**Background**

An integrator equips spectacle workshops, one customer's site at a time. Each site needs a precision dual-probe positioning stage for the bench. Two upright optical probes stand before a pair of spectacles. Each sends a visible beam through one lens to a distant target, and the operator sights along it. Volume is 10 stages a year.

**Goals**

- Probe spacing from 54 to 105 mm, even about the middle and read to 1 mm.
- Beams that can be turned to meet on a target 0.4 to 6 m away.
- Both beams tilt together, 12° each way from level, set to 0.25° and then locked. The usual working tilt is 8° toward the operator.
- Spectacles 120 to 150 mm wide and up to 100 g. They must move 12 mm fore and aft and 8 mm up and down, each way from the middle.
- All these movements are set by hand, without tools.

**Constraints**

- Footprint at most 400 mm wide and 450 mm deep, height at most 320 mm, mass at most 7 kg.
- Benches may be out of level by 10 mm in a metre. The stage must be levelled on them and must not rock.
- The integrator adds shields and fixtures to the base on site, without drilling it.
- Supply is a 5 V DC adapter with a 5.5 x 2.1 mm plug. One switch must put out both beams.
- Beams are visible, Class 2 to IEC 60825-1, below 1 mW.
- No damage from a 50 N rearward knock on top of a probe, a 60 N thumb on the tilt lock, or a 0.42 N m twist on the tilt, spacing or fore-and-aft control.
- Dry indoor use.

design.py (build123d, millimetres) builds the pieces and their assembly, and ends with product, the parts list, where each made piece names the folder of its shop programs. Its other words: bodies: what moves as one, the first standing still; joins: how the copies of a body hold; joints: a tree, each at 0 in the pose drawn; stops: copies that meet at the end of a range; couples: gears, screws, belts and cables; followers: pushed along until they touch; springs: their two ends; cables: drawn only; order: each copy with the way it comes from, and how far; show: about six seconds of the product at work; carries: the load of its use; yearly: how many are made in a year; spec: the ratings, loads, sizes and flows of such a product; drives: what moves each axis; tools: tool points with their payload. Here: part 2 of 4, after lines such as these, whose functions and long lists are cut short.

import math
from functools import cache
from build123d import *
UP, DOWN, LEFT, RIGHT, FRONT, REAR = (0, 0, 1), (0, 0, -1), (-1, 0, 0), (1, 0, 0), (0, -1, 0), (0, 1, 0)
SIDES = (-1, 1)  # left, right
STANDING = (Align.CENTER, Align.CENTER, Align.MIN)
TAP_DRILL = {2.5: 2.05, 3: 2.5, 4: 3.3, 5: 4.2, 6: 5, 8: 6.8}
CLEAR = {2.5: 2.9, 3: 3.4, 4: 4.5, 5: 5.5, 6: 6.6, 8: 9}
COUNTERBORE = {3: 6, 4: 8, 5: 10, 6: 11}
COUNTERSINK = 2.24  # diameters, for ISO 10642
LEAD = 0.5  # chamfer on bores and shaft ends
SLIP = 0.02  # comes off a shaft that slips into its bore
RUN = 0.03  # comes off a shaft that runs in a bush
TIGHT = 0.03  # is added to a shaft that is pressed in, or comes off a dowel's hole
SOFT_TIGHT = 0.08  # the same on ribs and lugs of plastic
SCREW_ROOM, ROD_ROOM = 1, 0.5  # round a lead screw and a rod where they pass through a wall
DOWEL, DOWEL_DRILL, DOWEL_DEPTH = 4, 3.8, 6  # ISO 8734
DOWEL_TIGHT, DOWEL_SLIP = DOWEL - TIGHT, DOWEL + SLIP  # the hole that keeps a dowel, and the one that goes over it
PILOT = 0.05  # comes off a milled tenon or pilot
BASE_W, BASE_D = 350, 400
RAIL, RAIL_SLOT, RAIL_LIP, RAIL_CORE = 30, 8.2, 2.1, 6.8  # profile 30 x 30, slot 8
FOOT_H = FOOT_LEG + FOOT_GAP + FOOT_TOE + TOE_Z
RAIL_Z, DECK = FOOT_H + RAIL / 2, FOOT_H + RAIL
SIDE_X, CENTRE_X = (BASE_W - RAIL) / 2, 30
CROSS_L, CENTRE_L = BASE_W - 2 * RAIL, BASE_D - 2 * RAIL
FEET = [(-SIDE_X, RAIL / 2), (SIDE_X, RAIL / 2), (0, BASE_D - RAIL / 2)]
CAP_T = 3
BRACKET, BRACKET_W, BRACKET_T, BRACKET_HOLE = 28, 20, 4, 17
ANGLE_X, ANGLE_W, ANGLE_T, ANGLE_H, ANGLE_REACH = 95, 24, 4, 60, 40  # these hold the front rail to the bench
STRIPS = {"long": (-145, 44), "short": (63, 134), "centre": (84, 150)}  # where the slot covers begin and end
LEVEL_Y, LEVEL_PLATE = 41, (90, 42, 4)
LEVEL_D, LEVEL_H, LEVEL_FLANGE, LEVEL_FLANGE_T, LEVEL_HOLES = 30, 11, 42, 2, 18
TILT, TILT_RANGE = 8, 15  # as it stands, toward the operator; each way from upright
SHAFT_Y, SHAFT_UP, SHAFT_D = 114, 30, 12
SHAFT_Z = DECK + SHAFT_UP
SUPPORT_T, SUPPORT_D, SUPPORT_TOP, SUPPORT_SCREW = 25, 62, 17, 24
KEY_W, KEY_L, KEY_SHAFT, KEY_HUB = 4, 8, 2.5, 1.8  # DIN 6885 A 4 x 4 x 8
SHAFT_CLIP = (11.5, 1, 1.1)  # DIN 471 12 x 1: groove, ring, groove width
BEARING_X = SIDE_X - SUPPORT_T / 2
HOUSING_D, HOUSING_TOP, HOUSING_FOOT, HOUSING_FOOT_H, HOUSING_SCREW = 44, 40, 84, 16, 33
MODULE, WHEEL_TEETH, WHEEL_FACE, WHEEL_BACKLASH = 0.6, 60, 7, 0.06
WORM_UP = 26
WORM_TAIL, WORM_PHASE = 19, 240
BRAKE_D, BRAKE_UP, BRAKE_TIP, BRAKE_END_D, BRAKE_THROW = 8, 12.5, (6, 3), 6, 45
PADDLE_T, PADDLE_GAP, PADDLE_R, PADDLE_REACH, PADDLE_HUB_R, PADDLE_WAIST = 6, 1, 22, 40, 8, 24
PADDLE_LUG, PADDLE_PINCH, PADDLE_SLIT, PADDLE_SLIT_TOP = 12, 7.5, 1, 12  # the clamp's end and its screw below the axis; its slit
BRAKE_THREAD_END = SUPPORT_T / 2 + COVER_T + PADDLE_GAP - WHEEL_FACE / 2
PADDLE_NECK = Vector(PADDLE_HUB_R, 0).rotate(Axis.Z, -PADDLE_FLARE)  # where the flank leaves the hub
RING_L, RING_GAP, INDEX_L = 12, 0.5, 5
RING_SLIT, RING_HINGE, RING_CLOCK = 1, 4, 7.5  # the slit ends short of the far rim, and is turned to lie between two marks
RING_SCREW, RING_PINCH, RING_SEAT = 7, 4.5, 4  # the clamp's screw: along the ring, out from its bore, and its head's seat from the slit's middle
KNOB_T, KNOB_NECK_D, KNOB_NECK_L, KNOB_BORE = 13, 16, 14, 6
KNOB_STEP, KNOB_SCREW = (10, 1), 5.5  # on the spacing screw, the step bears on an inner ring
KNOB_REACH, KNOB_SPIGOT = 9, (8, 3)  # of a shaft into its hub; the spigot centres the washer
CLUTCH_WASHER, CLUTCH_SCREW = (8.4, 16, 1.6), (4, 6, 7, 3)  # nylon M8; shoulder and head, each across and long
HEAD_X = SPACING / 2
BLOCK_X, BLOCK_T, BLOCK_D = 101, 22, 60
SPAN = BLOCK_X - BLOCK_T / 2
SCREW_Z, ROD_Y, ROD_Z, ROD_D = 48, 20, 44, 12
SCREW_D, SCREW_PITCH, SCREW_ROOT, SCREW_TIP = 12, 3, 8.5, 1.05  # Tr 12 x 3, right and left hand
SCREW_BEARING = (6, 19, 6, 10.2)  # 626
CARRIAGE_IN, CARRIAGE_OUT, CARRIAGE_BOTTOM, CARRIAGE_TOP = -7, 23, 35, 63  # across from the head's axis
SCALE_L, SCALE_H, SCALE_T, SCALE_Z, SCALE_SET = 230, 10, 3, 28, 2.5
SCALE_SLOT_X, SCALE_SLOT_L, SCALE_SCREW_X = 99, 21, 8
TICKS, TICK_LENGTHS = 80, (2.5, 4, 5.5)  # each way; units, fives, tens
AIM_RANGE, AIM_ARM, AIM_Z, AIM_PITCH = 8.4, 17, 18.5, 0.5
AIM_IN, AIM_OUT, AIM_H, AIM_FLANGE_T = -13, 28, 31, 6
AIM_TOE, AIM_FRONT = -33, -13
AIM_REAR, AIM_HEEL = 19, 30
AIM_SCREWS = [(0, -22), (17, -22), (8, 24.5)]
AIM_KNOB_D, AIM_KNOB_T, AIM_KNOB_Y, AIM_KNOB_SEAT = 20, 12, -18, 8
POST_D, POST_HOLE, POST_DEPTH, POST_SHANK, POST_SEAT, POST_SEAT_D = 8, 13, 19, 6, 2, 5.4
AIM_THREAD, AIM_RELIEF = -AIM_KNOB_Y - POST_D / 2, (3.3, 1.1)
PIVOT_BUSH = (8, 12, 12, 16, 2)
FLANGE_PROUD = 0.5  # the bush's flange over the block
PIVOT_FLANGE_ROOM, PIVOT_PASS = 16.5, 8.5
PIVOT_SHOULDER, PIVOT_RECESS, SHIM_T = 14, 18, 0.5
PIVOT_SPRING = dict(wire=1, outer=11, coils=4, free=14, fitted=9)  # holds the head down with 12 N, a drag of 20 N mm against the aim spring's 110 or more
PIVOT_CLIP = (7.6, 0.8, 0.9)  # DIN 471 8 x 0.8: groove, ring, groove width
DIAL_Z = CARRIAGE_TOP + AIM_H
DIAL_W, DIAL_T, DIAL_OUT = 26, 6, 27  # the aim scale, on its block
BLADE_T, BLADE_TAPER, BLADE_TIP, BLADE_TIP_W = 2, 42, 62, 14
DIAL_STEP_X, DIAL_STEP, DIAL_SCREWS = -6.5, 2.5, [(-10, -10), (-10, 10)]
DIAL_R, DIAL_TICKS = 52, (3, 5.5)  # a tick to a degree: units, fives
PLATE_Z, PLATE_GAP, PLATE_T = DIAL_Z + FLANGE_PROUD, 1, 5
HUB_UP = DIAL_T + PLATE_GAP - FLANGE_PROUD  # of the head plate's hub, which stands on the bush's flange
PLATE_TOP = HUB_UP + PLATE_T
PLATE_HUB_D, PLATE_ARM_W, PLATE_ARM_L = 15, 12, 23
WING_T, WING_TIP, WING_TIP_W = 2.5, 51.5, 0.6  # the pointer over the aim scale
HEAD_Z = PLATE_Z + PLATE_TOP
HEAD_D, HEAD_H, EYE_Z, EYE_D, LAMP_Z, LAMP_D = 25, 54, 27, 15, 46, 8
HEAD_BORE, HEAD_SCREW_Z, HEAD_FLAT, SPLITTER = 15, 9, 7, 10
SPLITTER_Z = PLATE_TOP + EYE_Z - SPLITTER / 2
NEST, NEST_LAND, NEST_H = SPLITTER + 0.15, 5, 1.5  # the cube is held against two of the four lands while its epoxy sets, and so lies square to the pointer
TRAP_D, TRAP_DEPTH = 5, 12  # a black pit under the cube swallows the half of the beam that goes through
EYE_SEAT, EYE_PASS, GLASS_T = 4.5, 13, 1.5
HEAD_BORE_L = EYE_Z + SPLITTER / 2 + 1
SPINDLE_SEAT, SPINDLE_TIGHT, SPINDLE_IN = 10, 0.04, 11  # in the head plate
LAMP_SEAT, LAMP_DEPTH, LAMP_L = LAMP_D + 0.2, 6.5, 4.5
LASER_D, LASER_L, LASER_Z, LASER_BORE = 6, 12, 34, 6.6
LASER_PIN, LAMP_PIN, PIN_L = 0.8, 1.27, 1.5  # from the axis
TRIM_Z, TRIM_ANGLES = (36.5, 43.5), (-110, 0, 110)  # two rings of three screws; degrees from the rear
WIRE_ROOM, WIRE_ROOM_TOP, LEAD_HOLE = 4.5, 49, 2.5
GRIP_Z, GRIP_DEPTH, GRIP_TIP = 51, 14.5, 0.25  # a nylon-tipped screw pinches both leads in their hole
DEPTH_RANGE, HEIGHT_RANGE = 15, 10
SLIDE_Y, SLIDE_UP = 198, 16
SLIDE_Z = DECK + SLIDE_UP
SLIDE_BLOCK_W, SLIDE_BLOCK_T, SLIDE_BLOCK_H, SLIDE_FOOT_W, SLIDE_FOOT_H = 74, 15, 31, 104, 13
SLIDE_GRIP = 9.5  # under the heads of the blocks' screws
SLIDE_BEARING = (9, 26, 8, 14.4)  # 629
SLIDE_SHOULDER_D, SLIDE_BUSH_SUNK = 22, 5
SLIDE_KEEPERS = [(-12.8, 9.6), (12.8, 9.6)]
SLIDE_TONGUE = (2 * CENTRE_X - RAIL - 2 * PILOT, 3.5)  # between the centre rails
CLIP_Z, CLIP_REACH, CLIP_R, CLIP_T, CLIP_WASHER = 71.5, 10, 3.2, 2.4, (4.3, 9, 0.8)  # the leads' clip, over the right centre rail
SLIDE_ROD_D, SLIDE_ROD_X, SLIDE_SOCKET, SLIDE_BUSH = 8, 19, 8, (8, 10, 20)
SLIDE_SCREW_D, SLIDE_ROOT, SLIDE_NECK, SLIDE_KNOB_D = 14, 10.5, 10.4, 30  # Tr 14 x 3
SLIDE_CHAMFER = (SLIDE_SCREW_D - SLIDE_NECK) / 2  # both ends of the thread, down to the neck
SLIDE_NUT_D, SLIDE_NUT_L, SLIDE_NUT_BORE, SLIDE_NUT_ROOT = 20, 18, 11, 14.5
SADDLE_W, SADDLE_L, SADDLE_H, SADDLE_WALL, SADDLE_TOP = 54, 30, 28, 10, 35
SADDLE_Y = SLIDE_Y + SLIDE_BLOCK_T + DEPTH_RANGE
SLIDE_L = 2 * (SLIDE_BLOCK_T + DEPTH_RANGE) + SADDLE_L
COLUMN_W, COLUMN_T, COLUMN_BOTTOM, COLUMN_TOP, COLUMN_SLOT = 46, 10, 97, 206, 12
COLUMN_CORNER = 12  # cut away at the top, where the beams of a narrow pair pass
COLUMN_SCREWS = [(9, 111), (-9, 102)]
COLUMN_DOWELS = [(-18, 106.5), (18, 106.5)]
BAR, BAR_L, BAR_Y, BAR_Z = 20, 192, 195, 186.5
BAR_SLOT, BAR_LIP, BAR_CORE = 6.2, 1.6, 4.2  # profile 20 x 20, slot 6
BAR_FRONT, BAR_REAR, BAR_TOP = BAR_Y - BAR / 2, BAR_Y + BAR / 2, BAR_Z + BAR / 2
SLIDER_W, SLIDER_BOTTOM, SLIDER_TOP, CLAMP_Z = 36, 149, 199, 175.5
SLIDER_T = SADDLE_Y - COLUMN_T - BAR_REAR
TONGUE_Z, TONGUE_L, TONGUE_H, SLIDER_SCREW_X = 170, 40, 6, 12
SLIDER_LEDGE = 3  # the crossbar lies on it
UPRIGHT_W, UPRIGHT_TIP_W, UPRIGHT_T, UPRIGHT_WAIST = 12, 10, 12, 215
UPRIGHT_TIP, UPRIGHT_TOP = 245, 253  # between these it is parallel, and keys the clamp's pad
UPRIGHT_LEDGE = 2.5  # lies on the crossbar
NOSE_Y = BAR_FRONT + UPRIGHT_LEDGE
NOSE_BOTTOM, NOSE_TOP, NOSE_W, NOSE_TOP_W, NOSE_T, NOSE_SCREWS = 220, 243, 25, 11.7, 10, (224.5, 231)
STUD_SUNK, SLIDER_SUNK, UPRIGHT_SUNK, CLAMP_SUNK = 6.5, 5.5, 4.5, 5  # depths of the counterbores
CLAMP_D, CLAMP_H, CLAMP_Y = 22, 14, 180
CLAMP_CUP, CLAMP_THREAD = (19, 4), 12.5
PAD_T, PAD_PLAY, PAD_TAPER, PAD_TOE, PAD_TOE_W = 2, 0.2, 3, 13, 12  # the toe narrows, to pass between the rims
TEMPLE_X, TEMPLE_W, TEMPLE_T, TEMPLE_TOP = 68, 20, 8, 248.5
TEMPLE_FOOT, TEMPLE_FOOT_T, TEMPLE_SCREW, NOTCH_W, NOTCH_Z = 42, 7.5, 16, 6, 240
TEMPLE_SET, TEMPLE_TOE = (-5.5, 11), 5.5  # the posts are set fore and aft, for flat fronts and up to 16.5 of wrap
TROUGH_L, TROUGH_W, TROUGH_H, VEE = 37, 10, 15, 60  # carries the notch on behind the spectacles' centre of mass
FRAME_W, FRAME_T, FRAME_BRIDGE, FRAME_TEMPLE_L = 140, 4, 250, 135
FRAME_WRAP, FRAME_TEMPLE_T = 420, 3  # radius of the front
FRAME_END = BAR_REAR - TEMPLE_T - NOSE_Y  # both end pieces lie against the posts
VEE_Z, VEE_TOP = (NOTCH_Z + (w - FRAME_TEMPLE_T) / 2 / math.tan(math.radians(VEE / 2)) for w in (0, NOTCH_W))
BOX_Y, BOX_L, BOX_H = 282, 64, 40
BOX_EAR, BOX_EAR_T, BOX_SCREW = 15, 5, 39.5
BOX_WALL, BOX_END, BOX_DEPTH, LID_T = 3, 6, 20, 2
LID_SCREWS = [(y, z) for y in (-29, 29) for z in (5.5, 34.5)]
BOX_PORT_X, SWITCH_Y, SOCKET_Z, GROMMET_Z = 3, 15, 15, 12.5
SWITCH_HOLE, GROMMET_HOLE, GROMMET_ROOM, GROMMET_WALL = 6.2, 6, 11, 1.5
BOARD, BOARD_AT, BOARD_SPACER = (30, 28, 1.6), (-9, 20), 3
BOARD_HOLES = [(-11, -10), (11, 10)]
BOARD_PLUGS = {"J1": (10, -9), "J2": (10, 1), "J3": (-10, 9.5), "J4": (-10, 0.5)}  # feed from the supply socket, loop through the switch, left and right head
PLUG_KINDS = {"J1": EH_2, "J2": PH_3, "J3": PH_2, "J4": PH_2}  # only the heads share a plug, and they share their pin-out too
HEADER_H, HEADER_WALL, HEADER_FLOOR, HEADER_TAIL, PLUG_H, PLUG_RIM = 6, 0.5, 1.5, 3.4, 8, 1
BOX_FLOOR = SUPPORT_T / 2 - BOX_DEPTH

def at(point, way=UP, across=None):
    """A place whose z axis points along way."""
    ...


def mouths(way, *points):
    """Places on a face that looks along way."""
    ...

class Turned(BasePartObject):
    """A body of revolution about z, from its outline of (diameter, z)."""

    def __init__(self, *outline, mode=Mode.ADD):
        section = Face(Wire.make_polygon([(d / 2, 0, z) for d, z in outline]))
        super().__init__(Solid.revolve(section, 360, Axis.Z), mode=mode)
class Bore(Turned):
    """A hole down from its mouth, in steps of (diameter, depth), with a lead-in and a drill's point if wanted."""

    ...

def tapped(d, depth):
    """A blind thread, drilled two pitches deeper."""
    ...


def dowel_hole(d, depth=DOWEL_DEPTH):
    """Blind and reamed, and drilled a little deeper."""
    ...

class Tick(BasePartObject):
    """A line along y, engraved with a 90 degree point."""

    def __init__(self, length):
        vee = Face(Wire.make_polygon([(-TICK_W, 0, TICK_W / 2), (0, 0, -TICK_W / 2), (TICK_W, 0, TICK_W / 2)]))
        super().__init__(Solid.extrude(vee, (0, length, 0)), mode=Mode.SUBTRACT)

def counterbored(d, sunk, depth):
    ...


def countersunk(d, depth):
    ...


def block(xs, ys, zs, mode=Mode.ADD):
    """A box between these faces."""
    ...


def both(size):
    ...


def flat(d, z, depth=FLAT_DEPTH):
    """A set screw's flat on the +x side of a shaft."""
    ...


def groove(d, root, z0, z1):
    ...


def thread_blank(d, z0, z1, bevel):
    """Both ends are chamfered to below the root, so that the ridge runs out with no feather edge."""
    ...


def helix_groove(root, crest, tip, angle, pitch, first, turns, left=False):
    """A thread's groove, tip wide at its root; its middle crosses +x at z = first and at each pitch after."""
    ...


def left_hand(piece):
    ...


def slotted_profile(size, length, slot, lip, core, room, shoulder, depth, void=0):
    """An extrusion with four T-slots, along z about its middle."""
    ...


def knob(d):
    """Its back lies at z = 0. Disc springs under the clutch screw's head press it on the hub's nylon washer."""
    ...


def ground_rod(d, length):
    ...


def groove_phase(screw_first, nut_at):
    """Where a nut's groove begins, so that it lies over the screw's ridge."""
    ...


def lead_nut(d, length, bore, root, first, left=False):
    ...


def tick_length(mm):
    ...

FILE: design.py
def make_scale_bar():
    """It sits to the right of the bridge's middle, where its zero lies."""
    with BuildPart() as scale_bar:
        with BuildSketch():
            RectangleRounded(SCALE_L, SCALE_H, 4)
            with Locations((-SCALE_SLOT_X, 0), (SCALE_SLOT_X, 0)):
                SlotOverall(SCALE_SLOT_L, CLEAR[3], mode=Mode.SUBTRACT)
        extrude(amount=SCALE_T)
        for length in TICK_LENGTHS:
            with Locations(*[(mm - SCALE_SET, SCALE_H / 2 - length, SCALE_T) for mm in range(-TICKS, TICKS + 1) if tick_length(mm) == length]):
                Tick(length)
    return scale_bar.part


# ================================================================ A3 and A4, aim
@cache
def make_right_aim_block():
    """Stands on the carriage, with the head's axis at the origin."""
    _, seat, length, _, flange_t = PIVOT_BUSH
    with BuildPart() as aim:
        block((AIM_IN, AIM_OUT), (AIM_TOE, AIM_HEEL), (0, AIM_FLANGE_T))
        block((AIM_IN, AIM_OUT), (AIM_FRONT, AIM_REAR), (0, AIM_H))
        with mouths(UP, (0, 0, AIM_H)):
            Bore((PIVOT_FLANGE_ROOM, flange_t - FLANGE_PROUD), (seat, length - FLANGE_PROUD), (PIVOT_PASS, AIM_H))
        with mouths(DOWN, (0, 0, 0)):
            Bore((PIVOT_RECESS, AIM_H + FLANGE_PROUD - PIVOT_SHOULDER))
        with mouths(UP, (AIM_ARM, 0, AIM_H)):
            Bore((POST_HOLE, POST_DEPTH), lead=LEAD)  # its wall stops the post at both ends
        with mouths(UP, *[(x, y, AIM_H) for x, y in DIAL_SCREWS]):
            tapped(2.5, 6.5)
        with mouths(FRONT, (AIM_ARM, AIM_FRONT, AIM_Z)):
            Bore((4, -AIM_FRONT))  # M4 x 0.5
        with mouths(REAR, (AIM_ARM, AIM_REAR, AIM_Z)):
            Bore((6, 9), (TAP_DRILL[6], AIM_REAR))  # M6 plug and the spring's guide
        with mouths(UP, *[(x, y, AIM_FLANGE_T) for x, y in AIM_SCREWS]):
            countersunk(4, AIM_FLANGE_T)
    return aim.part


def make_left_aim_block():
    return left_hand(make_right_aim_block())


def make_aim_screw():
    """Its tip, at z = 0, bears on the drive post."""
    (root, width), shank, top = AIM_RELIEF, 4 + TIGHT, AIM_THREAD + AIM_KNOB_SEAT
    with BuildPart() as screw:
        Turned((0, 0), (3, 0), (4, 0.5), (4, AIM_THREAD - width), (root, AIM_THREAD - width), (root, AIM_THREAD), (0, AIM_THREAD))  # M4 x 0.5
        Turned((0, AIM_THREAD), (shank, AIM_THREAD), (shank, top - LEAD), (shank - 2 * LEAD, top), (0, top))
    return screw.part


def make_aim_knob():
    with BuildPart() as aim_knob:
        Cylinder(AIM_KNOB_D / 2, AIM_KNOB_T, align=STANDING)
        chamfer(aim_knob.edges().filter_by(GeomType.CIRCLE), 0.8)
        with mouths(DOWN, (0, 0, 0)):
            Bore((4, AIM_KNOB_SEAT + 1), lead=0.3, point=True)
    return aim_knob.part


DIAL_MARKS = [(degrees, DIAL_TICKS[degrees % 5 == 0]) for degrees in range(-int(AIM_RANGE), int(AIM_RANGE) + 1)]


def make_aim_scale():
    """The same for both heads, turned half round; the blade points outward. Its screws' play lets zero be set to parallel beams."""
    half = [(AIM_IN, -DIAL_W / 2), (BLADE_TAPER, -DIAL_W / 2), (BLADE_TIP, -BLADE_TIP_W / 2)]
    with BuildPart() as dial:
        with BuildSketch() as outline:
            Polygon(*half, *[(x, -y) for x, y in half[::-1]], align=None)
            fillet(outline.vertices(), 2)
        extrude(amount=DIAL_T)
        block((DIAL_OUT, BLADE_TIP), both(DIAL_W), (0, DIAL_T - BLADE_T), Mode.SUBTRACT)
        block((AIM_IN, DIAL_STEP_X), both(DIAL_W), (DIAL_T - DIAL_STEP, DIAL_T), Mode.SUBTRACT)
        for d, places in ((PIVOT_FLANGE_ROOM, [(0, 0)]), (POST_HOLE + 1, [(AIM_ARM, 0)]), (CLEAR[2.5], DIAL_SCREWS)):
            with mouths(UP, *[(x, y, DIAL_T) for x, y in places]):
                Bore((d, DIAL_T))
        for degrees, length in DIAL_MARKS:
            with Locations(Rot(0, 0, degrees - 90) * Pos(0, DIAL_R, DIAL_T)):
                Tick(length)
    return dial.part


POST_L = PLATE_Z + HUB_UP - DIAL_Z + POST_DEPTH - 1
POST_SPRING_Z = CARRIAGE_TOP + AIM_Z - PLATE_Z - HUB_UP


def make_drive_post():
    """Hangs under the head plate, between the aim screw and its spring."""
    shank = POST_SHANK + TIGHT
    with BuildPart() as post:
        Turned((0, -POST_L), (POST_D - 2 * LEAD, -POST_L), (POST_D, LEAD - POST_L), (POST_D, 0), (shank, 0), (shank, PLATE_T - LEAD), (shank - 2 * LEAD, PLATE_T), (0, PLATE_T))
        with mouths(RIGHT, (POST_D / 2, 0, POST_SPRING_Z)):
            Bore((POST_SEAT_D, POST_D / 2 - POST_SEAT))
    return post.part


def make_head_plate():
    """The same for both heads, turned half round. Pointer, drive arm, the head's pilot and the cube's nest are one piece, so the beam is square to the pointer."""
    half = [(0, -PLATE_ARM_W / 2), (PLATE_ARM_L, -PLATE_ARM_W / 2), (WING_TIP, -WING_TIP_W / 2)]
    with BuildPart() as plate:
        with BuildSketch(Plane.XY.offset(HUB_UP)) as outline:
            Circle(HEAD_D / 2)
            Polygon(*half, *[(x, -y) for x, y in half[::-1]], align=None)
            fillet(outline.vertices().filter_by_position(Axis.X, 1, HEAD_D / 2), 6.5)
        extrude(amount=PLATE_T)
        block((PLATE_ARM_L, WING_TIP), both(PLATE_ARM_W), (HUB_UP + WING_T, PLATE_TOP), Mode.SUBTRACT)
        Cylinder(PLATE_HUB_D / 2, HUB_UP, align=STANDING)
        with BuildSketch(Plane.XY.offset(PLATE_TOP)):
            Circle((HEAD_BORE - PILOT) / 2)
            Rectangle(HEAD_BORE, 2 * HEAD_FLAT, mode=Mode.INTERSECT)  # flats for the head's set screw
        extrude(amount=SPLITTER_Z + NEST_H - PLATE_TOP)
        with BuildSketch(Plane.XY.offset(SPLITTER_Z)):
            Rectangle(NEST, NEST)
            with GridLocations(NEST_LAND + SPLITTER, NEST_LAND + SPLITTER, 2, 2):
                Rectangle(SPLITTER, SPLITTER)  # the cube's corners lie free
        extrude(amount=NEST_H, mode=Mode.SUBTRACT)
        with mouths(UP, (0, 0, SPLITTER_Z)):
            Bore((TRAP_D, TRAP_DEPTH), point=True)
        with mouths(DOWN, (0, 0, 0)):
            Bore((SPINDLE_SEAT, SPINDLE_IN), lead=0.3)
        with mouths(DOWN, (AIM_ARM, 0, HUB_UP)):
            Bore((POST_SHANK, PLATE_T), lead=0.3)
    return plate.part


PIVOT_SHIM_Z = -PIVOT_SHOULDER - PIVOT_SPRING["fitted"] - SHIM_T
PIVOT_CLIP_Z = PIVOT_SHIM_Z - PIVOT_CLIP[1]


def make_spindle():
    """The journal lies below z = 0; the other end is pressed to the floor of its seat in the head plate."""
    journal, seat, end = PIVOT_BUSH[0] - RUN, SPINDLE_SEAT + SPINDLE_TIGHT, PIVOT_CLIP_Z - 1.6
    with BuildPart() as spindle:
        Turned((0, end), (journal - 2 * LEAD, end), (journal, end + LEAD), (journal, 1), (seat, 1), (seat, SPINDLE_IN - LEAD), (seat - 2 * LEAD, SPINDLE_IN), (0, SPINDLE_IN))
        groove(journal, PIVOT_CLIP[0], PIVOT_CLIP_Z, PIVOT_CLIP_Z + PIVOT_CLIP[2])
    return spindle.part


# The trim screws' lines, from the head's axis outward.
TRIMS = [at((0, 0, z), Vector(REAR).rotate(Axis.Z, angle), UP) for angle in TRIM_ANGLES for z in TRIM_Z]


def head_barrel():
    """The laser goes in from below, up to a shoulder, and shines down on the splitter, which lies in the sight hole."""
    with BuildPart() as barrel:
        Cylinder(HEAD_D / 2, HEAD_H, align=STANDING)
        chamfer(barrel.edges().filter_by(GeomType.CIRCLE), LEAD)
        with mouths(DOWN, (0, 0, 0)):
            Bore((HEAD_BORE, HEAD_BORE_L), (LASER_BORE, LASER_Z + LASER_L), (WIRE_ROOM, WIRE_ROOM_TOP), lead=LEAD)
        with mouths(UP, (0, 0, HEAD_H)):
            Bore((LEAD_HOLE, HEAD_H - WIRE_ROOM_TOP), lead=LEAD)
    return barrel.part


def make_head():
    with BuildPart() as head:
        add(head_barrel())
        with mouths(FRONT, (0, -HEAD_D / 2, EYE_Z)):
            Bore((EYE_D, EYE_SEAT), (EYE_PASS, HEAD_D))
        with mouths(FRONT, (0, -HEAD_D / 2, LAMP_Z)):
            Bore((LAMP_SEAT, LAMP_DEPTH), (WIRE_ROOM, HEAD_D / 2 - 1))
        with Locations(*[line * Pos(Z=HEAD_D / 2) for line in TRIMS]):
            Bore((3, HEAD_D / 2 - 2))  # M3: the screws of each ring clamp the laser between them, and trim it 2 degrees any way
        with mouths(REAR, (0, HEAD_D / 2, GRIP_Z)):
            tapped(3, GRIP_DEPTH)
        with mouths(REAR, (0, HEAD_D / 2, HEAD_SCREW_Z)):
            Bore((4, HEAD_D / 2))  # M4 set screw on the pilot's flat
    return head.part


# ================================================================ A5 and A6, holder
def make_slide_block():
    """The slide screw's axis is the y axis, and the outer face lies at y = 0."""
    top = SLIDE_BLOCK_H - SLIDE_UP
    with BuildPart() as end:
        block(both(SLIDE_BLOCK_W), (0, SLIDE_BLOCK_T), (-SLIDE_UP, top))
        block(both(SLIDE_FOOT_W), (0, SLIDE_BLOCK_T), (-SLIDE_UP, SLIDE_FOOT_H - SLIDE_UP))
        block(both(SLIDE_TONGUE[0]), (0, SLIDE_BLOCK_T), (-SLIDE_UP - SLIDE_TONGUE[1], 0))
        with mouths(FRONT, (0, 0, 0)):
            Bore(SLIDE_BEARING[1:3], (SLIDE_SHOULDER_D, SLIDE_BLOCK_T), lead=0.3)  # H7 seat for a 629
        with mouths(FRONT, *[(x, 0, z) for x, z in SLIDE_KEEPERS], (CENTRE_X + CLIP_REACH, 0, CLIP_Z - SLIDE_Z)):
            tapped(4, 7.5)
        with mouths(REAR, *[(s * SLIDE_ROD_X, SLIDE_BLOCK_T, 0) for s in SIDES]):
            Bore((SLIDE_ROD_D, SLIDE_SOCKET), lead=LEAD)
        with mouths(UP, *[(s * CENTRE_X, SLIDE_BLOCK_T / 2, top) for s in SIDES]):
            counterbored(6, SLIDE_BLOCK_H - SLIDE_GRIP, SLIDE_BLOCK_H)
    return end.part


def make_slide_rod():
    return ground_rod(SLIDE_ROD_D, SLIDE_L - 2 * (SLIDE_BLOCK_T - SLIDE_SOCKET) - 0.2)


SLIDE_THREAD = (SLIDE_BLOCK_T - 2, SLIDE_L - SLIDE_BLOCK_T + 2)
SLIDE_FIRST = SLIDE_THREAD[0] - SCREW_PITCH / 2
SLIDE_NUT_Y = SADDLE_Y + SADDLE_L - SLIDE_NUT_L
SLIDE_NUT_FIRST = groove_phase(SLIDE_FIRST, SLIDE_NUT_Y - SLIDE_Y)


def make_slide_screw():
    journal, _, width, _ = SLIDE_BEARING
    (start, stop), end, spigot = SLIDE_THREAD, SLIDE_L + 1 + KNOB_REACH, KNOB_BORE - SLIP
    with BuildPart() as screw:
        Turned((0, 0), (journal - 2 * LEAD, 0), (journal, LEAD), (journal, width), (SLIDE_NECK, width), (SLIDE_NECK, SLIDE_L - width), (journal, SLIDE_L - width), (journal, SLIDE_L + 1 - LEAD),
               (journal - 2 * LEAD, SLIDE_L + 1), (spigot, SLIDE_L + 1), (spigot, end - LEAD), (spigot - 2 * LEAD, end), (0, end))
        thread_blank(SLIDE_SCREW_D, start, stop, SLIDE_CHAMFER)
        helix_groove(SLIDE_ROOT, SLIDE_SCREW_D, SCREW_TIP, 30, SCREW_PITCH, SLIDE_FIRST, (stop - start) // SCREW_PITCH + 2)
        flat(KNOB_BORE, SLIDE_L + 1 + KNOB_SCREW)
    return screw.part


def make_slide_nut():
    return lead_nut(SLIDE_NUT_D, SLIDE_NUT_L, SLIDE_NUT_BORE, SLIDE_NUT_ROOT, SLIDE_NUT_FIRST)


def make_slide_knob():
    return knob(SLIDE_KNOB_D)


SADDLE_SCREW_Y = SADDLE_L - SLIDE_NUT_L / 2


def make_saddle():
    """The slide screw's axis is the y axis; the column is screwed to the wall at y = 0."""
    with BuildPart() as saddle:
        block(both(SADDLE_W), (0, SADDLE_L), both(SADDLE_H))
        block(both(SADDLE_W), (0, SADDLE_WALL), (0, SADDLE_TOP))
        with mouths(REAR, (0, SADDLE_L, 0)):
            Bore((SLIDE_NUT_D, SLIDE_NUT_L), (SLIDE_SCREW_D + SCREW_ROOM, SADDLE_L), lead=LEAD)
        with mouths(REAR, *[(s * SLIDE_ROD_X, SADDLE_L, 0) for s in SIDES]):
            Bore((SLIDE_BUSH[1], SLIDE_BUSH[2] + SLIDE_BUSH_SUNK), (SLIDE_ROD_D + ROD_ROOM, SADDLE_L), lead=LEAD)
        with mouths(UP, (0, SADDLE_SCREW_Y, SADDLE_H / 2)):
            Bore((4, SADDLE_H / 2))  # M4 set screw in the nut's groove
        with mouths(REAR, *[(x, SADDLE_WALL, z - SLIDE_Z) for x, z in COLUMN_SCREWS]):
            Bore((CLEAR[4], SADDLE_WALL))
        with mouths(FRONT, *[(x, 0, z - SLIDE_Z) for x, z in COLUMN_DOWELS]):
            Bore((DOWEL_TIGHT, SADDLE_WALL), lead=0.3)
    return saddle.part


def make_column():
    """Its front face lies at y = 0, and the middle of its slot at the origin."""
    with BuildPart() as column:
        block(both(COLUMN_W), (0, COLUMN_T), (COLUMN_BOTTOM - TONGUE_Z, COLUMN_TOP - TONGUE_Z))
        chamfer(column.edges().filter_by(Axis.Y).group_by(Axis.Z)[-1], COLUMN_CORNER)
        with BuildSketch(Plane.XZ):
            SlotOverall(TONGUE_L + 2 * HEIGHT_RANGE, COLUMN_SLOT, rotation=90)  # its ends stop the slider
        extrude(amount=-COLUMN_T, mode=Mode.SUBTRACT)
        with mouths(FRONT, *[(x, 0, z - TONGUE_Z) for x, z in COLUMN_SCREWS]):
            Bore((4, COLUMN_T))  # M4
        with mouths(REAR, *[(x, COLUMN_T, z - TONGUE_Z) for x, z in COLUMN_DOWELS]):
            dowel_hole(DOWEL_SLIP, DOWEL_DEPTH + LEAD)
    return column.part


def make_slider():
    """The face that slides on the column lies at y = 0, and the middle of the tongue at the origin."""
    with BuildPart() as slider:
        block(both(SLIDER_W), (-SLIDER_T, 0), (SLIDER_BOTTOM - TONGUE_Z, SLIDER_TOP - TONGUE_Z))
        block(both(SLIDER_W), (-SLIDER_T - SLIDER_LEDGE, 0), (SLIDER_BOTTOM - TONGUE_Z, BAR_Z - BAR / 2 - TONGUE_Z))
        with BuildSketch(Plane.XZ):
            SlotOverall(TONGUE_L, COLUMN_SLOT - 0.08, rotation=90)
        extrude(amount=-TONGUE_H)
        with mouths(FRONT, (0, -SLIDER_T - SLIDER_LEDGE, CLAMP_Z - TONGUE_Z)):
            Bore((COUNTERBORE[6], SLIDER_LEDGE + STUD_SUNK), (6, SLIDER_LEDGE + SLIDER_T + TONGUE_H))  # M6: the clamp's stud is screwed in tight
        with mouths(REAR, *[(s * SLIDER_SCREW_X, 0, BAR_Z - TONGUE_Z) for s in SIDES]):
            counterbored(4, SLIDER_SUNK, SLIDER_T)
    return slider.part


def make_crossbar():
    return slotted_profile(BAR, BAR_L, BAR_SLOT, BAR_LIP, BAR_CORE, room=11, shoulder=3.6, depth=6.2)


def make_nose_upright():
    """The origin is where its screw meets the crossbar's front."""
    top, waist = UPRIGHT_TOP - BAR_Z, UPRIGHT_WAIST - BAR_Z
    half = [(UPRIGHT_W / 2, -BAR / 2), (UPRIGHT_W / 2, waist), (UPRIGHT_TIP_W / 2, UPRIGHT_TIP - BAR_Z), (UPRIGHT_TIP_W / 2, top)]
    with BuildPart() as upright:
        with BuildSketch(Plane.XZ.offset(UPRIGHT_T)):
            Polygon(*half, *[(-x, z) for x, z in half[::-1]], align=None)
        extrude(amount=-UPRIGHT_T - UPRIGHT_LEDGE)
        block(both(UPRIGHT_W), (0, UPRIGHT_LEDGE), both(BAR), Mode.SUBTRACT)
        with mouths(FRONT, (0, -UPRIGHT_T, 0)):
            counterbored(4, UPRIGHT_SUNK, UPRIGHT_T)
        with mouths(REAR, *[(0, UPRIGHT_LEDGE, z - BAR_Z) for z in NOSE_SCREWS]):
            tapped(3, 7)
        with mouths(UP, (0, CLAMP_Y - BAR_FRONT, top)):
            tapped(5, CLAMP_THREAD)
    return upright.part


def make_nose_rest():
    """Its face on the upright lies at y = 0, and its foot at z = 0. Both rims lie on its flanks, which centre the spectacles."""
    with BuildPart() as rest:
        with BuildSketch(Plane.XZ) as outline:
            Polygon((-NOSE_W / 2, 0), (NOSE_W / 2, 0), (NOSE_TOP_W / 2, NOSE_TOP - NOSE_BOTTOM), (-NOSE_TOP_W / 2, NOSE_TOP - NOSE_BOTTOM), align=None)
            fillet(outline.vertices(), 2.5)
        extrude(amount=-NOSE_T)
        with mouths(REAR, *[(0, NOSE_T, z - NOSE_BOTTOM) for z in NOSE_SCREWS]):
            Bore((CLEAR[3], NOSE_T))
    return rest.part


def make_clamp_pad():
    """Slides on the upright's tip, which keeps it from turning; its toe lies on the spectacles' bridge. The origin is on the clamp's axis."""
    half = [(CLAMP_D / 2, -CLAMP_D / 2), (CLAMP_D / 2, PAD_TAPER), (PAD_TOE_W / 2, PAD_TOE)]
    with BuildPart() as pad:
        with BuildSketch() as outline:
            Polygon(*half, *[(-x, y) for x, y in half[::-1]], align=None)
            fillet(outline.vertices(), 4)
            with Locations((0, (BAR_FRONT - UPRIGHT_T + NOSE_Y) / 2 - CLAMP_Y)):
                Rectangle(UPRIGHT_TIP_W + PAD_PLAY, UPRIGHT_T + UPRIGHT_LEDGE + PAD_PLAY, mode=Mode.SUBTRACT)
        extrude(amount=PAD_T)
    return pad.part


def make_frame_clamp():
    """Its rim, at z = 0, turns on the pad; for thinner bridges, its cup goes down over the upright."""
    with BuildPart() as clamp:
        Turned((0, 0), (CLAMP_D - 0.6, 0), (CLAMP_D, 0.3), (CLAMP_D, CLAMP_H - 1), (CLAMP_D - 2, CLAMP_H), (0, CLAMP_H))
        with mouths(DOWN, (0, 0, 0)):
            Bore(CLAMP_CUP)
        with mouths(UP, (0, 0, CLAMP_H)):
            Bore((COUNTERBORE[5], CLAMP_SUNK), (5, CLAMP_H))  # M5: its steel screw is screwed in tight
    return clamp.part


def make_temple_post():
    """Its blade is the stop for one end of the frame's front, and the temple lies in the vee of its notch."""
    top, rear, end = TEMPLE_TOP - BAR_TOP, BAR / 2, BAR / 2 + TROUGH_L
    with BuildPart() as post:
        block(both(TEMPLE_FOOT), (-rear - TEMPLE_TOE, rear), (0, TEMPLE_FOOT_T))
        block(both(TEMPLE_W), (rear - TEMPLE_T, rear), (0, top))
        with BuildSketch(Plane.XY.offset(top)):
            Polygon((-TEMPLE_W / 2, rear), (TEMPLE_W / 2, rear), (TROUGH_W / 2, end), (-TROUGH_W / 2, end), align=None)
        extrude(amount=-TROUGH_H)
        with BuildSketch(Plane.XZ):
            Polygon((0, VEE_Z - BAR_TOP), (NOTCH_W / 2, VEE_TOP - BAR_TOP), (NOTCH_W / 2, top), (-NOTCH_W / 2, top), (-NOTCH_W / 2, VEE_TOP - BAR_TOP), align=None)
        extrude(amount=-end, mode=Mode.SUBTRACT)
        with BuildSketch():
            with Locations(*[(s * TEMPLE_SCREW, -sum(TEMPLE_SET) / 2) for s in SIDES]):
                SlotCenterToCenter(TEMPLE_SET[1] - TEMPLE_SET[0], CLEAR[4], rotation=90)
        extrude(amount=TEMPLE_FOOT_T, mode=Mode.SUBTRACT)
    return post.part


# ================================================================ switch box
def make_switch_box():
    inner, outer = both(SUPPORT_T)
    with BuildPart() as box:
        block((inner, outer), both(BOX_L), (0, BOX_H))
        block((inner, outer), both(BOX_L + 2 * BOX_EAR), (0, BOX_EAR_T))
        with BuildSketch(Plane.YZ.offset(outer)):
            with Locations((0, BOX_H / 2)):
                RectangleRounded(BOX_L - 2 * BOX_END, BOX_H - 2 * BOX_WALL, 3.5)
        extrude(amount=-BOX_DEPTH, mode=Mode.SUBTRACT)
        with mouths(RIGHT, *[(outer, y, z) for y, z in LID_SCREWS]):
            tapped(3, 7)
        with mouths(RIGHT, *[(BOX_FLOOR, BOARD_AT[0] + y, BOARD_AT[1] + z) for y, z in BOARD_HOLES]):
            Bore((3, BOX_FLOOR - inner))  # M3
        with mouths(UP, *[(0, s * BOX_SCREW, BOX_EAR_T) for s in SIDES]):
            Bore((CLEAR[6], BOX_EAR_T))
        with mouths(UP, (BOX_PORT_X, SWITCH_Y, BOX_H)):
            Bore((SWITCH_HOLE, BOX_WALL))  # for the toggle switch's M6 bush
        with mouths(REAR, (BOX_PORT_X, BOX_L / 2, SOCKET_Z)):
            Bore((8, BOX_END))  # M8 x 1, for the 5.5 x 2.1 socket
        with mouths(FRONT, (BOX_PORT_X, -BOX_L / 2, GROMMET_Z)):
            Bore((GROMMET_ROOM, BOX_END - GROMMET_WALL), (GROMMET_HOLE, BOX_END))
    return box.part


def make_box_lid():
    with BuildPart() as lid:
        with BuildSketch():
            with Locations((0, BOX_H / 2)):
                RectangleRounded(BOX_L + 1, BOX_H - 1, 1)
            with Locations(*LID_SCREWS):
                Circle(CLEAR[3] / 2, mode=Mode.SUBTRACT)
        extrude(amount=LID_T)
    return lid.part


def make_supply_board():
    with BuildPart() as board:
        with BuildSketch():
            Rectangle(*BOARD[:2])
            with Locations(*BOARD_HOLES):
                Circle(1.6, mode=Mode.SUBTRACT)
            for name, kind in PLUG_KINDS.items():
                with Locations(BOARD_PLUGS[name]), GridLocations(kind["pitch"], 0, kind["ways"], 1):
                    Circle(kind["hole"] / 2, mode=Mode.SUBTRACT)
        extrude(amount=BOARD[2])
    return board.part


# ================================================================ bought parts
KEY_SIZE = {2.5: 2, 3: 2.5, 4: 3, 5: 4, 6: 5, 8: 6}
SMALL_KEY = {3: 2, 4: 2.5, 6: 4}


def socket(across, top, depth):
    with BuildSketch(Plane.XY.offset(top), mode=Mode.PRIVATE) as hexagon:
        RegularPolygon(across / 2, 6, major_radius=False)
    extrude(hexagon.sketch, amount=-depth, mode=Mode.SUBTRACT)


def shank(d, length):
    tip = min(0.12 * d, 0.6)
    return (0, -length), (d - 2 * tip, -length), (d, tip - length)


@cache
def cap_screw(d, length):
    head = {2.5: 4.5, 3: 5.5, 4: 7, 5: 8.5, 6: 10, 8: 13}[d]
    with BuildPart() as screw:
        Turned(*shank(d, length), (d, 0), (head, 0), (head, 0.9 * d), (0.9 * head, d), (0, d))
        socket(KEY_SIZE[d], d, 0.55 * d)
    return screw.part


@cache
def button_screw(d, length):
    head, high = {3: 5.7, 4: 7.6, 6: 10.5}[d], 0.55 * d
    with BuildPart() as screw:
        with BuildSketch(Plane.XZ):
            with BuildLine():
                Polyline((0.25 * head, high), (0, high), *[(w / 2, z) for w, z in shank(d, length)], (d / 2, 0), (head / 2, 0), (head / 2, 0.15 * high))
                RadiusArc((head / 2, 0.15 * high), (0.25 * head, high), -0.55 * head)
            make_face()
        revolve(axis=Axis.Z)
        socket(SMALL_KEY[d], high, 0.6 * high)
    return screw.part


@cache
def countersunk_screw(d, length):
    with BuildPart() as screw:
        Turned(*shank(d, length), (d, (1 - COUNTERSINK) * d / 2), (COUNTERSINK * d, 0), (0, 0))
        socket(SMALL_KEY[d], 0, 0.44 * d)
    return screw.part


@cache
def set_screw(d, length):
    with BuildPart() as screw:
        Turned(*shank(d, length), (d, 0), (0, 0))
        socket(d / 2, 0, 0.39 * min(length, 2 * d))
    return screw.part


def make_clutch_screw():
    """Its shoulder seats at z = 0."""
    d, length, head, high = CLUTCH_SCREW
    with BuildPart() as screw:
        Turned(*shank(3, 7), (3, -1.5), (2.2, -1.5), (2.2, 0), (d, 0), (d, length), (head, length), (head, length + high - 0.3), (head - 0.6, length + high), (0, length + high))
        socket(2, length + high, 1.5)
    return screw.part


@cache
def tipped_screw(d, length):
    """A set screw whose nylon tip ends at z = 0."""
    with BuildPart() as screw:
        Turned((0, 0.475 * d), (d / 2, 0.475 * d), (d / 2, d / 4), (0.8 * d, d / 4), (d, 0.35 * d), (d, length - 0.1 * d), (0.8 * d, length), (0, length))
        socket(d / 2, length, length / 4)
    return screw.part


def nylon_tip(d):
    return dowel(d / 2, 0.475 * d)


def make_thrust_nut():
    with BuildPart() as nut:
        with BuildSketch():
            RegularPolygon(4, 6, major_radius=False)
        extrude(amount=2.5)
        Turned((5, 0), (8, 0), (9.6, 0.65), (9.6, 1.85), (8, 2.5), (5, 2.5), mode=Mode.INTERSECT)
    return nut.part


@cache
def dowel(d, length):
    with BuildPart() as pin:
        Cylinder(d / 2, length, align=STANDING)
        chamfer(pin.edges().filter_by(GeomType.CIRCLE), 0.1 * d)
    return pin.part


@cache
def sleeve(bore, outside, length):
    with BuildPart() as tube:
        Turned((bore, 0), (outside, 0), (outside, length), (bore, length))
    return tube.part


def coil_spring(spring):
    return sleeve(spring["outer"] - 2 * spring["wire"], spring["outer"], spring["fitted"])


def inner_ring(bearing):
    return sleeve(bearing[0], bearing[3], bearing[2])


@cache
def outer_ring(bearing):
    """With the balls and shields."""
    _, outside, width, ring = bearing
    race, inside = outside - 0.28 * (outside - bearing[0]), ring + 0.1
    with BuildPart() as outer:
        Turned((inside, 0.3), (race, 0.3), (race, 0), (outside - 0.6, 0), (outside, 0.3), (outside, width - 0.3), (outside - 0.6, width), (race, width), (race, width - 0.3), (inside, width - 0.3))
    return outer.part


@cache
def flanged_bush(bush):
    bore, outside, length, flange, t = bush
    with BuildPart() as bronze:
        Turned((bore, t - length), (outside - 0.6, t - length), (outside, t - length + 0.3), (outside, 0), (flange, 0), (flange, t - 0.3), (flange - 0.6, t), (bore + 0.6, t), (bore, t - 0.3))
    return bronze.part


@cache
def lined_bush(bush):
    bore, outside, length = bush
    with BuildPart() as lined:
        Turned((bore, 0), (outside - 0.4, 0), (outside, 0.6), (outside, length - 0.6), (outside - 0.4, length), (bore, length))
    return lined.part


@cache
def circlip(clip, lug, back, gap, wide, hole):
    inner, across = clip[0] / 2, (gap + wide) / 2
    with BuildPart() as ring:
        with BuildSketch():
            with Locations((0, 0.2 * back)):
                Circle(inner + 0.8 * back)
            with Locations((-across, -0.6 * inner), (across, -0.6 * inner)):
                Rectangle(wide, inner + lug, align=(Align.CENTER, Align.MAX))
            Circle(inner + lug, mode=Mode.INTERSECT)
            Circle(inner, mode=Mode.SUBTRACT)
            Rectangle(gap, inner + 2 * lug, align=(Align.CENTER, Align.MAX), mode=Mode.SUBTRACT)
            down = math.sqrt((inner + lug - hole) ** 2 - across**2)
            with Locations((-across, -down), (across, -down)):
                Circle(hole / 2, mode=Mode.SUBTRACT)
        extrude(amount=clip[1])
    return ring.part


def make_shaft_circlip():
    return circlip(SHAFT_CLIP, lug=3.3, back=1.8, gap=3.3, wide=3.4, hole=1.7)


def make_spindle_circlip():
    return circlip(PIVOT_CLIP, lug=3.2, back=1.5, gap=1.8, wide=2.4, hole=1.2)


def make_key():
    with BuildPart() as key:
        with BuildSketch():
            SlotOverall(KEY_L, KEY_W)
        extrude(amount=KEY_W)
        chamfer(key.edges().filter_by(Plane.XY), 0.2)
    return key.part

def hammer_nut(d, length, width, thick, bevel, rib):
    """Turned and tight: its shoulders lie under the slot's lips at z = 0, and the slot runs along x."""
    with BuildPart() as nut:
        with BuildSketch(Plane.YZ):
            Polygon((-length / 2, 0), (-length / 2, bevel - thick), (bevel - length / 2, -thick), (length / 2 - bevel, -thick), (length / 2, bevel - thick), (length / 2, 0), align=None)
        extrude(amount=width / 2, both=True)
        with BuildSketch() as neck:
            Rectangle(width, width)
            fillet([v for v in neck.vertices() if v.X * v.Y > 0], 0.45 * width)
        extrude(amount=rib)
        Cylinder(d / 2, 4 * thick, mode=Mode.SUBTRACT)
    return nut.part


@cache
def make_rail_nut():
    return hammer_nut(6, 16, 7.8, 4.2, 1.8, 1.6)


@cache
def make_bar_nut():
    return hammer_nut(4, 10, 5.8, 3.1, 1, 1.3)


def make_corner_bracket():
    with BuildPart() as bracket:
        with BuildSketch():
            Polygon((0, 0), (BRACKET, 0), (BRACKET, BRACKET_T), (BRACKET_T, BRACKET), (0, BRACKET), align=None)
        extrude(amount=BRACKET_W / 2, both=True)
        block((BRACKET_T, BRACKET), (BRACKET_T, BRACKET), both(BRACKET_W - 5), Mode.SUBTRACT)
        with Locations(at((BRACKET_HOLE, BRACKET_T, 0), REAR), at((BRACKET_T, BRACKET_HOLE, 0), RIGHT)):
            Bore((CLEAR[6], BRACKET_T))
    return bracket.part


def make_end_cap():
    with BuildPart() as cap:
        with BuildSketch():
            RectangleRounded(RAIL, RAIL, 1)
        extrude(amount=CAP_T)
        fillet(cap.edges().group_by(Axis.Z)[-1], 0.6)
        barbs = [corner for z in (-1, -4, -7) for corner in ((RAIL_CORE - 0.8, z), (RAIL_CORE + SOFT_TIGHT, z), (RAIL_CORE + SOFT_TIGHT, z - 1.5))]
        Turned((0, 0), (RAIL_CORE - 0.8, 0), *barbs, (RAIL_CORE - 1.5, -10), (0, -10))
    return cap.part


def slot_cover(which):
    """A PVC strip that clips under the slot's lips; it runs along x from the origin, flush with z = 0."""
    edge = RAIL_SLOT / 2
    half = [(edge, 0), (edge, -RAIL_LIP), (edge + 0.35, -RAIL_LIP - 0.2), (edge - 0.4, -4.2), (edge - 0.8, -4.2), (edge - 0.8, -0.8)]
    with BuildPart() as strip:
        with BuildSketch(Plane.YZ):
            Polygon(*[(-y, z) for y, z in half], *half[::-1], align=None)
        extrude(amount=STRIPS[which][1] - STRIPS[which][0])
    return strip.part


def make_level_flange():
    with BuildPart() as flange:
        Turned((LEVEL_D, 0), (LEVEL_FLANGE, 0), (LEVEL_FLANGE, LEVEL_FLANGE_T), (LEVEL_D, LEVEL_FLANGE_T))
        with mouths(UP, *[(s * LEVEL_HOLES, 0, LEVEL_FLANGE_T) for s in SIDES]):
            Bore((CLEAR[2.5], LEVEL_FLANGE_T))
    return flange.part


def make_level_vial():
    with BuildPart() as vial:
        Cylinder(LEVEL_D / 2, LEVEL_H, align=STANDING)
        fillet(vial.edges().group_by(Axis.Z)[-1], 1.5)
        with mouths(UP, (0, 0, LEVEL_H)):
            Bore((LEVEL_D - 8, 1), lead=0.8)  # the window
        groove(8, 8, LEVEL_H - 1.3, LEVEL_H)  # the ring that the bubble is centred in
    return vial.part


def make_laser():
    with BuildPart() as laser:
        Cylinder(LASER_D / 2, LASER_L, align=STANDING)
        chamfer(laser.edges().filter_by(GeomType.CIRCLE), 0.4)
        with mouths(DOWN, (0, 0, 0)):
            Bore((3, 1))
        with Locations(*[(s * LASER_PIN, 0, LASER_L) for s in SIDES]):
            Cylinder(0.3, PIN_L, align=STANDING)
    return laser.part


def make_lamp():
    """Its base lies at z = 0."""
    with BuildPart() as lamp:
        Cylinder(LAMP_D / 2, LAMP_L + 0.5, align=STANDING)
        fillet(lamp.edges().group_by(Axis.Z)[-1], 2)
        with Locations(*[(s * LAMP_PIN, 0, -PIN_L / 2) for s in SIDES]):
            Box(0.5, 0.5, PIN_L)
    return lamp.part


def make_splitter():
    with BuildPart() as cube:
        Box(SPLITTER, SPLITTER, SPLITTER, align=STANDING)
    return cube.part


def make_sight_glass():
    with BuildPart() as glass:
        Cylinder((EYE_D - 0.1) / 2, GLASS_T, align=STANDING)
    return glass.part


def make_knurled_nut():
    with BuildPart() as nut:
        Turned((6, 0), (12, 0), (12, 7.8), (24, 7.8), (24, 13.8), (6, 13.8))
    return nut.part


def make_cable_clip():
    """The leads run along y above x = 0, and the screw is at +x."""
    with BuildPart() as clip:
        with BuildSketch(Plane.XZ):
            with Locations((0, CLIP_R)):
                Circle(CLIP_R)
            Rectangle(CLIP_REACH + 5, CLIP_T, align=Align.MIN)
            with Locations((0, CLIP_R)):
                Circle(2, mode=Mode.SUBTRACT)
        extrude(amount=5, both=True)
        with mouths(UP, (CLIP_REACH, 0, CLIP_T)):
            Bore((4.4, CLIP_T))
        fillet(clip.edges().filter_by(Axis.Z).group_by(Axis.X)[-1], 4)
    return clip.part


def make_grommet():
    with BuildPart() as grommet:
        Turned((4, 1.5), (8, 1.5), (9, 1), (9, 0), (6, 0), (6, -1.5), (9, -1.5), (9, -2.5), (8, -3), (4, -3))
    return grommet.part


CABLE_TIE_BUNDLE, CABLE_TIE_W, CABLE_TIE_T = 3, 2.5, 1
CABLE_TIE_HEAD_L, CABLE_TIE_HEAD_W, CABLE_TIE_HEAD_H = 5, 4.7, 3.6


def make_cable_tie():
    """Drawn tight round the four leads, which run along y."""
    r = CABLE_TIE_BUNDLE / 2
    with BuildPart() as tie:
        with Locations((-r - CABLE_TIE_T / 2, 0, -r - CABLE_TIE_HEAD_H / 2)):
            Box(CABLE_TIE_HEAD_L, CABLE_TIE_HEAD_W, CABLE_TIE_HEAD_H)
            fillet(tie.edges().filter_by(Axis.Z), CABLE_TIE_HEAD_L / 5)
            fillet(tie.faces().sort_by(Axis.Z)[0].edges(), CABLE_TIE_T / 3)
            Box(CABLE_TIE_T * 2, CABLE_TIE_W + 0.6, CABLE_TIE_HEAD_H, mode=Mode.SUBTRACT)  # the slot for the tail
            Box(CABLE_TIE_T, CABLE_TIE_W, CABLE_TIE_HEAD_H)  # the tail, cut flush
        with BuildSketch(Plane.XZ):
            Circle(r + CABLE_TIE_T)
            with Locations((-(r + CABLE_TIE_T) / 2, -(r + CABLE_TIE_T) / 2)):
                Rectangle(r + CABLE_TIE_T, r + CABLE_TIE_T)
            Circle(r, mode=Mode.SUBTRACT)
            with Locations((-r / 2, -r / 2)):
                Rectangle(r, r, mode=Mode.SUBTRACT)
        extrude(amount=CABLE_TIE_W / 2, both=True)
    return tie.part


SOCKET_TAG = 2.2


def make_supply_socket():
    with BuildPart() as jack:
        Turned((0, -9), (6.5, -9), (6.5, -8), (8, -8), (8, 0), (10, 0), (10, 2), (5.7, 2), (5.7, -7), (2, -7), (2, 1), (0, 1))
        with Locations(*[(s * SOCKET_TAG, 0, -11) for s in SIDES]):
            Box(0.5, 2, 4)
    return jack.part


def board_socket(kind):
    """Stands on the board; the slot in its wall keys the plug."""
    front, rear = kind["sides"]
    with BuildPart() as header:
        block(both(kind["length"]), (front, rear), (0, HEADER_H))
        block(both(kind["length"] - 2 * HEADER_WALL), (front + HEADER_WALL, rear - HEADER_WALL), (HEADER_FLOOR, HEADER_H), Mode.SUBTRACT)
        block(both(1.2), (0, rear), (HEADER_FLOOR, HEADER_H), Mode.SUBTRACT)
        with GridLocations(kind["pitch"], 0, kind["ways"], 1):
            Box(kind["pin"], kind["pin"], HEADER_TAIL, align=(Align.CENTER, Align.CENTER, Align.MAX))
    return header.part


def board_plug(kind):
    (front, rear), rim = kind["sides"], PLUG_H - PLUG_RIM
    with BuildPart() as plug:
        block(both(kind["length"] - 2 * HEADER_WALL + SOFT_TIGHT), (front + HEADER_WALL, rear - HEADER_WALL), (HEADER_FLOOR, rim))
        block(both(1), (0, rear), (HEADER_FLOOR + 1, rim))
        block(both(kind["length"] - 0.1), (front, rear), (rim, PLUG_H))
    return plug.part


TOGGLE_PIVOT, TOGGLE_THROW, TOGGLE_TAGS = 6.9, 25, (-4.7, 0)


def make_switch_body():
    """Its case seats behind the panel at z = 0."""
    with BuildPart() as switch:
        block(both(13.2), both(7.9), (-9.7, 0))
        Turned((0, 0), (6, 0), (6, 8.6), (5.2, 9), (4.4, 9), (4.4, 4.5), (0, 4.5))
        with Locations(*[(x, 0, -11.8) for x in TOGGLE_TAGS]):
            Box(0.8, 2, 4.2)
    return switch.part


def make_switch_lever():
    with BuildPart() as lever:
        with Locations(Location((0, 0, TOGGLE_PIVOT), (0, -TOGGLE_THROW / 2, 0))):
            Sphere(2.16)
            Cone(1, 1.5, 11, align=STANDING)
            with Locations((0, 0, 11)):
                Sphere(1.5)
    return lever.part


def make_switch_nut():
    with BuildPart() as nut:
        with BuildSketch():
            RegularPolygon(4, 6, major_radius=False)
            Circle(3, mode=Mode.SUBTRACT)
        extrude(amount=2)
    return nut.part


# The spectacles under test: (x, z) round the right rim and its lens.
RIM = [(7, 243), (9, 249.5), (18, 254.5), (32, 256), (47, 255), (62, 250.5), (64, 240), (63, 228), (60, 218), (53, 212.5), (42, 210.5), (26, 211), (16.5, 215), (12, 223), (8.5, 234)]
LENS = [(10.5, 242), (13, 248), (20, 251), (32, 252), (46, 251), (58, 247), (61, 239), (60, 228), (57.5, 219.5), (51.5, 215), (42, 213.3), (27, 213.8), (18.5, 217.3), (14.7, 224), (11.7, 234)]


def eye_shape(points, side=1):
    return Face(Wire([Edge.make_spline([Vector(side * x, z - NOSE_TOP) for x, z in points], periodic=True)]))


def wrap(front, rear):
    """Keeps what lies between these two faces of the curved front."""
    with Locations((0, FRAME_WRAP, 0)):
        Cylinder(FRAME_WRAP - front, FRAME_W, mode=Mode.INTERSECT)
        Cylinder(FRAME_WRAP - rear, FRAME_W, mode=Mode.SUBTRACT)


def make_spectacle_frame():
    """The bridge's front lies at y = 0, and its underside at z = 0."""
    top, low, back = FRAME_BRIDGE - NOSE_TOP, NOTCH_Z - NOSE_TOP, FRAME_TEMPLE_L
    with BuildPart() as frame:
        with BuildSketch(Plane.XZ, mode=Mode.PRIVATE) as ends:
            with Locations(*[(s * (FRAME_W / 2 - 4), (top + low) / 2) for s in SIDES]):
                RectangleRounded(8, top - low, 1.5)
        with BuildSketch(Plane.XZ):
            add([eye_shape(RIM, s) for s in SIDES])
            Rectangle(20, top, align=(Align.CENTER, Align.MIN))
            add(ends.sketch_local)
            add([eye_shape(LENS, s) for s in SIDES], mode=Mode.SUBTRACT)
        extrude(amount=-FRAME_END)
        wrap(0, FRAME_T)
        extrude(Pos(Y=FRAME_END) * ends.sketch, amount=FRAME_T / 2, dir=FRONT)
        with BuildSketch(*[Plane.YZ.offset(s * TEMPLE_X) for s in SIDES]) as temple:
            Polygon((FRAME_END, low), (back - 40, low), (back - 2, low - 17), (back, low - 12), (back - 39, low + 5), (FRAME_END, top - 1), align=None)
            fillet(temple.vertices().filter_by_position(Axis.X, back - 45, back - 35), 30)
        extrude(amount=FRAME_TEMPLE_T / 2, both=True)
    return frame.part


def spectacle_lens(side):
    with BuildPart() as lens:
        with BuildSketch(Plane.XZ):
            add(eye_shape(LENS, side))
        extrude(amount=-FRAME_END)
        wrap(1, FRAME_T - 1)
    return lens.part


# ================================================================ places
BRIDGE = Pos(0, SHAFT_Y, SHAFT_Z) * Rot(TILT, 0, 0)
SUPPORT, HOUSING = Pos(-SIDE_X, SHAFT_Y, SHAFT_Z), Pos(SIDE_X, SHAFT_Y, SHAFT_Z)
WORM = HOUSING * at((0, 0, WORM_UP), FRONT, DOWN) * Rot(0, 0, WORM_PHASE)
BRAKE = HOUSING * at((WHEEL_FACE / 2, 0, BRAKE_UP), RIGHT, DOWN)
PADDLE = BRAKE * Pos(Z=BRAKE_THREAD_END) * Rot(0, 0, 90)
PINCH = PADDLE * at((PADDLE_NECK.X, -PADDLE_PINCH, PADDLE_T / 2), RIGHT)
SCREW = BRIDGE * at((0, 0, SCREW_Z), RIGHT, REAR)
DRAG = BRIDGE * Pos(BLOCK_X, 0, SCREW_Z + SCREW_BEARING[0] / 2)
TILT_RING = WORM * Pos(Z=HOUSING_D / 2 + RING_GAP) * Rot(0, 0, 180)  # its zero is on top when the beams are level
DEGREE_RING = BRIDGE * at((BEARING_X - SHAFT_CLIP[1] - RING_GAP, 0, 0), LEFT, FRONT)
RING_GRIPS = [place * Rot(0, 0, RING_CLOCK) * at((RING_SEAT, -bore / 2 - RING_PINCH, RING_SCREW), RIGHT) for place, bore in ((TILT_RING, KNOB_BORE), (DEGREE_RING, SHAFT_D))]
CLIP_SEAT = at((CENTRE_X + CLIP_REACH, SLIDE_Y - CLIP_T, CLIP_Z), FRONT)
AXES = [BRIDGE * Pos(s * HEAD_X, 0, 0) for s in SIDES]  # of the left and the right head
HEADS = [axis * Pos(Z=HEAD_Z) for axis in AXES]
SLIDE = at((0, SLIDE_Y, SLIDE_Z), REAR, UP)
SLIDE_ENDS = [Pos(0, SLIDE_Y, SLIDE_Z), Pos(0, SLIDE_Y + SLIDE_L, SLIDE_Z) * Rot(0, 0, 180)]
BOX = Pos(SIDE_X, BOX_Y, DECK)
BOARD_PLACE = BOX * at((BOX_FLOOR + BOARD_SPACER, *BOARD_AT), RIGHT, REAR)
PLUGS = {name: BOARD_PLACE * Pos(x, y, BOARD[2]) for name, (x, y) in BOARD_PLUGS.items()}
SWITCH = BOX * at((BOX_PORT_X, SWITCH_Y, BOX_H - BOX_WALL), UP, REAR)
SOCKET = BOX * at((BOX_PORT_X, BOX_L / 2, SOCKET_Z), REAR, UP)

# Inside corners of the base: x, y, and the ways that the bracket's legs point.
CORNERS = [(s * x, y, s * way, toward) for y, toward in ((RAIL, 1), (BASE_D - RAIL, -1)) for s in SIDES for x, way in ((CROSS_L / 2, -1), (CENTRE_X + RAIL / 2, 1))]
# Seats: places on a rail's face over a slot nut, with x along the slot.
CROSS_SEATS = [at((x + a * BRACKET_HOLE, y, RAIL_Z), (0, b, 0), RIGHT) for x, y, a, b in CORNERS]
LONG_SEATS = [at((x, y + b * BRACKET_HOLE, RAIL_Z), (a, 0, 0), REAR) for x, y, a, b in CORNERS]
FOOT_SEATS = [at((x, y, FOOT_H), DOWN, REAR if x else RIGHT) for x, y in FEET]
LEVEL_SEATS = [at((s * CENTRE_X, LEVEL_Y, DECK), UP, REAR) for s in SIDES]
SLIDE_SEATS = [at((s * CENTRE_X, SLIDE_Y + y, DECK), UP, REAR) for y in (SLIDE_BLOCK_T / 2, SLIDE_L - SLIDE_BLOCK_T / 2) for s in SIDES]
SUPPORT_SEATS = [at((-SIDE_X, SHAFT_Y + s * SUPPORT_SCREW, DECK), UP, REAR) for s in SIDES]
HOUSING_SEATS = [at((SIDE_X, SHAFT_Y + s * HOUSING_SCREW, DECK), UP, REAR) for s in SIDES]
BOX_SEATS = [at((SIDE_X, BOX_Y + s * BOX_SCREW, DECK), UP, REAR) for s in SIDES]
ANGLE_SEATS = [at((s * ANGLE_X, RAIL, RAIL_Z), REAR, RIGHT) for s in SIDES]
RAIL_SEATS = CROSS_SEATS + LONG_SEATS + FOOT_SEATS + LEVEL_SEATS + SLIDE_SEATS + SUPPORT_SEATS + HOUSING_SEATS + BOX_SEATS + ANGLE_SEATS
TEMPLE_SEATS = [at((s * TEMPLE_X + t * TEMPLE_SCREW, BAR_Y, BAR_TOP), UP, RIGHT) for s in SIDES for t in SIDES]
SLIDER_SEATS = [at((s * SLIDER_SCREW_X, BAR_REAR, BAR_Z), REAR, RIGHT) for s in SIDES]
UPRIGHT_SEAT = at((0, BAR_FRONT, BAR_Z), FRONT, RIGHT)
BAR_SEATS = TEMPLE_SEATS + SLIDER_SEATS + [UPRIGHT_SEAT]

# The faces that the bearings stand on, with z toward their shoulders.
SHAFT_BEARINGS = [BRIDGE * at((s * BEARING_X, 0, 0), (s, 0, 0), REAR) for s in SIDES]
SCREW_BEARINGS = [BRIDGE * at((x, 0, SCREW_Z), way) for x, way in ((-SPAN - BLOCK_T, RIGHT), (-SPAN, LEFT), (SPAN, RIGHT))]
SLIDE_BEARINGS = [end * at((0, 0, 0), REAR) for end in SLIDE_ENDS]
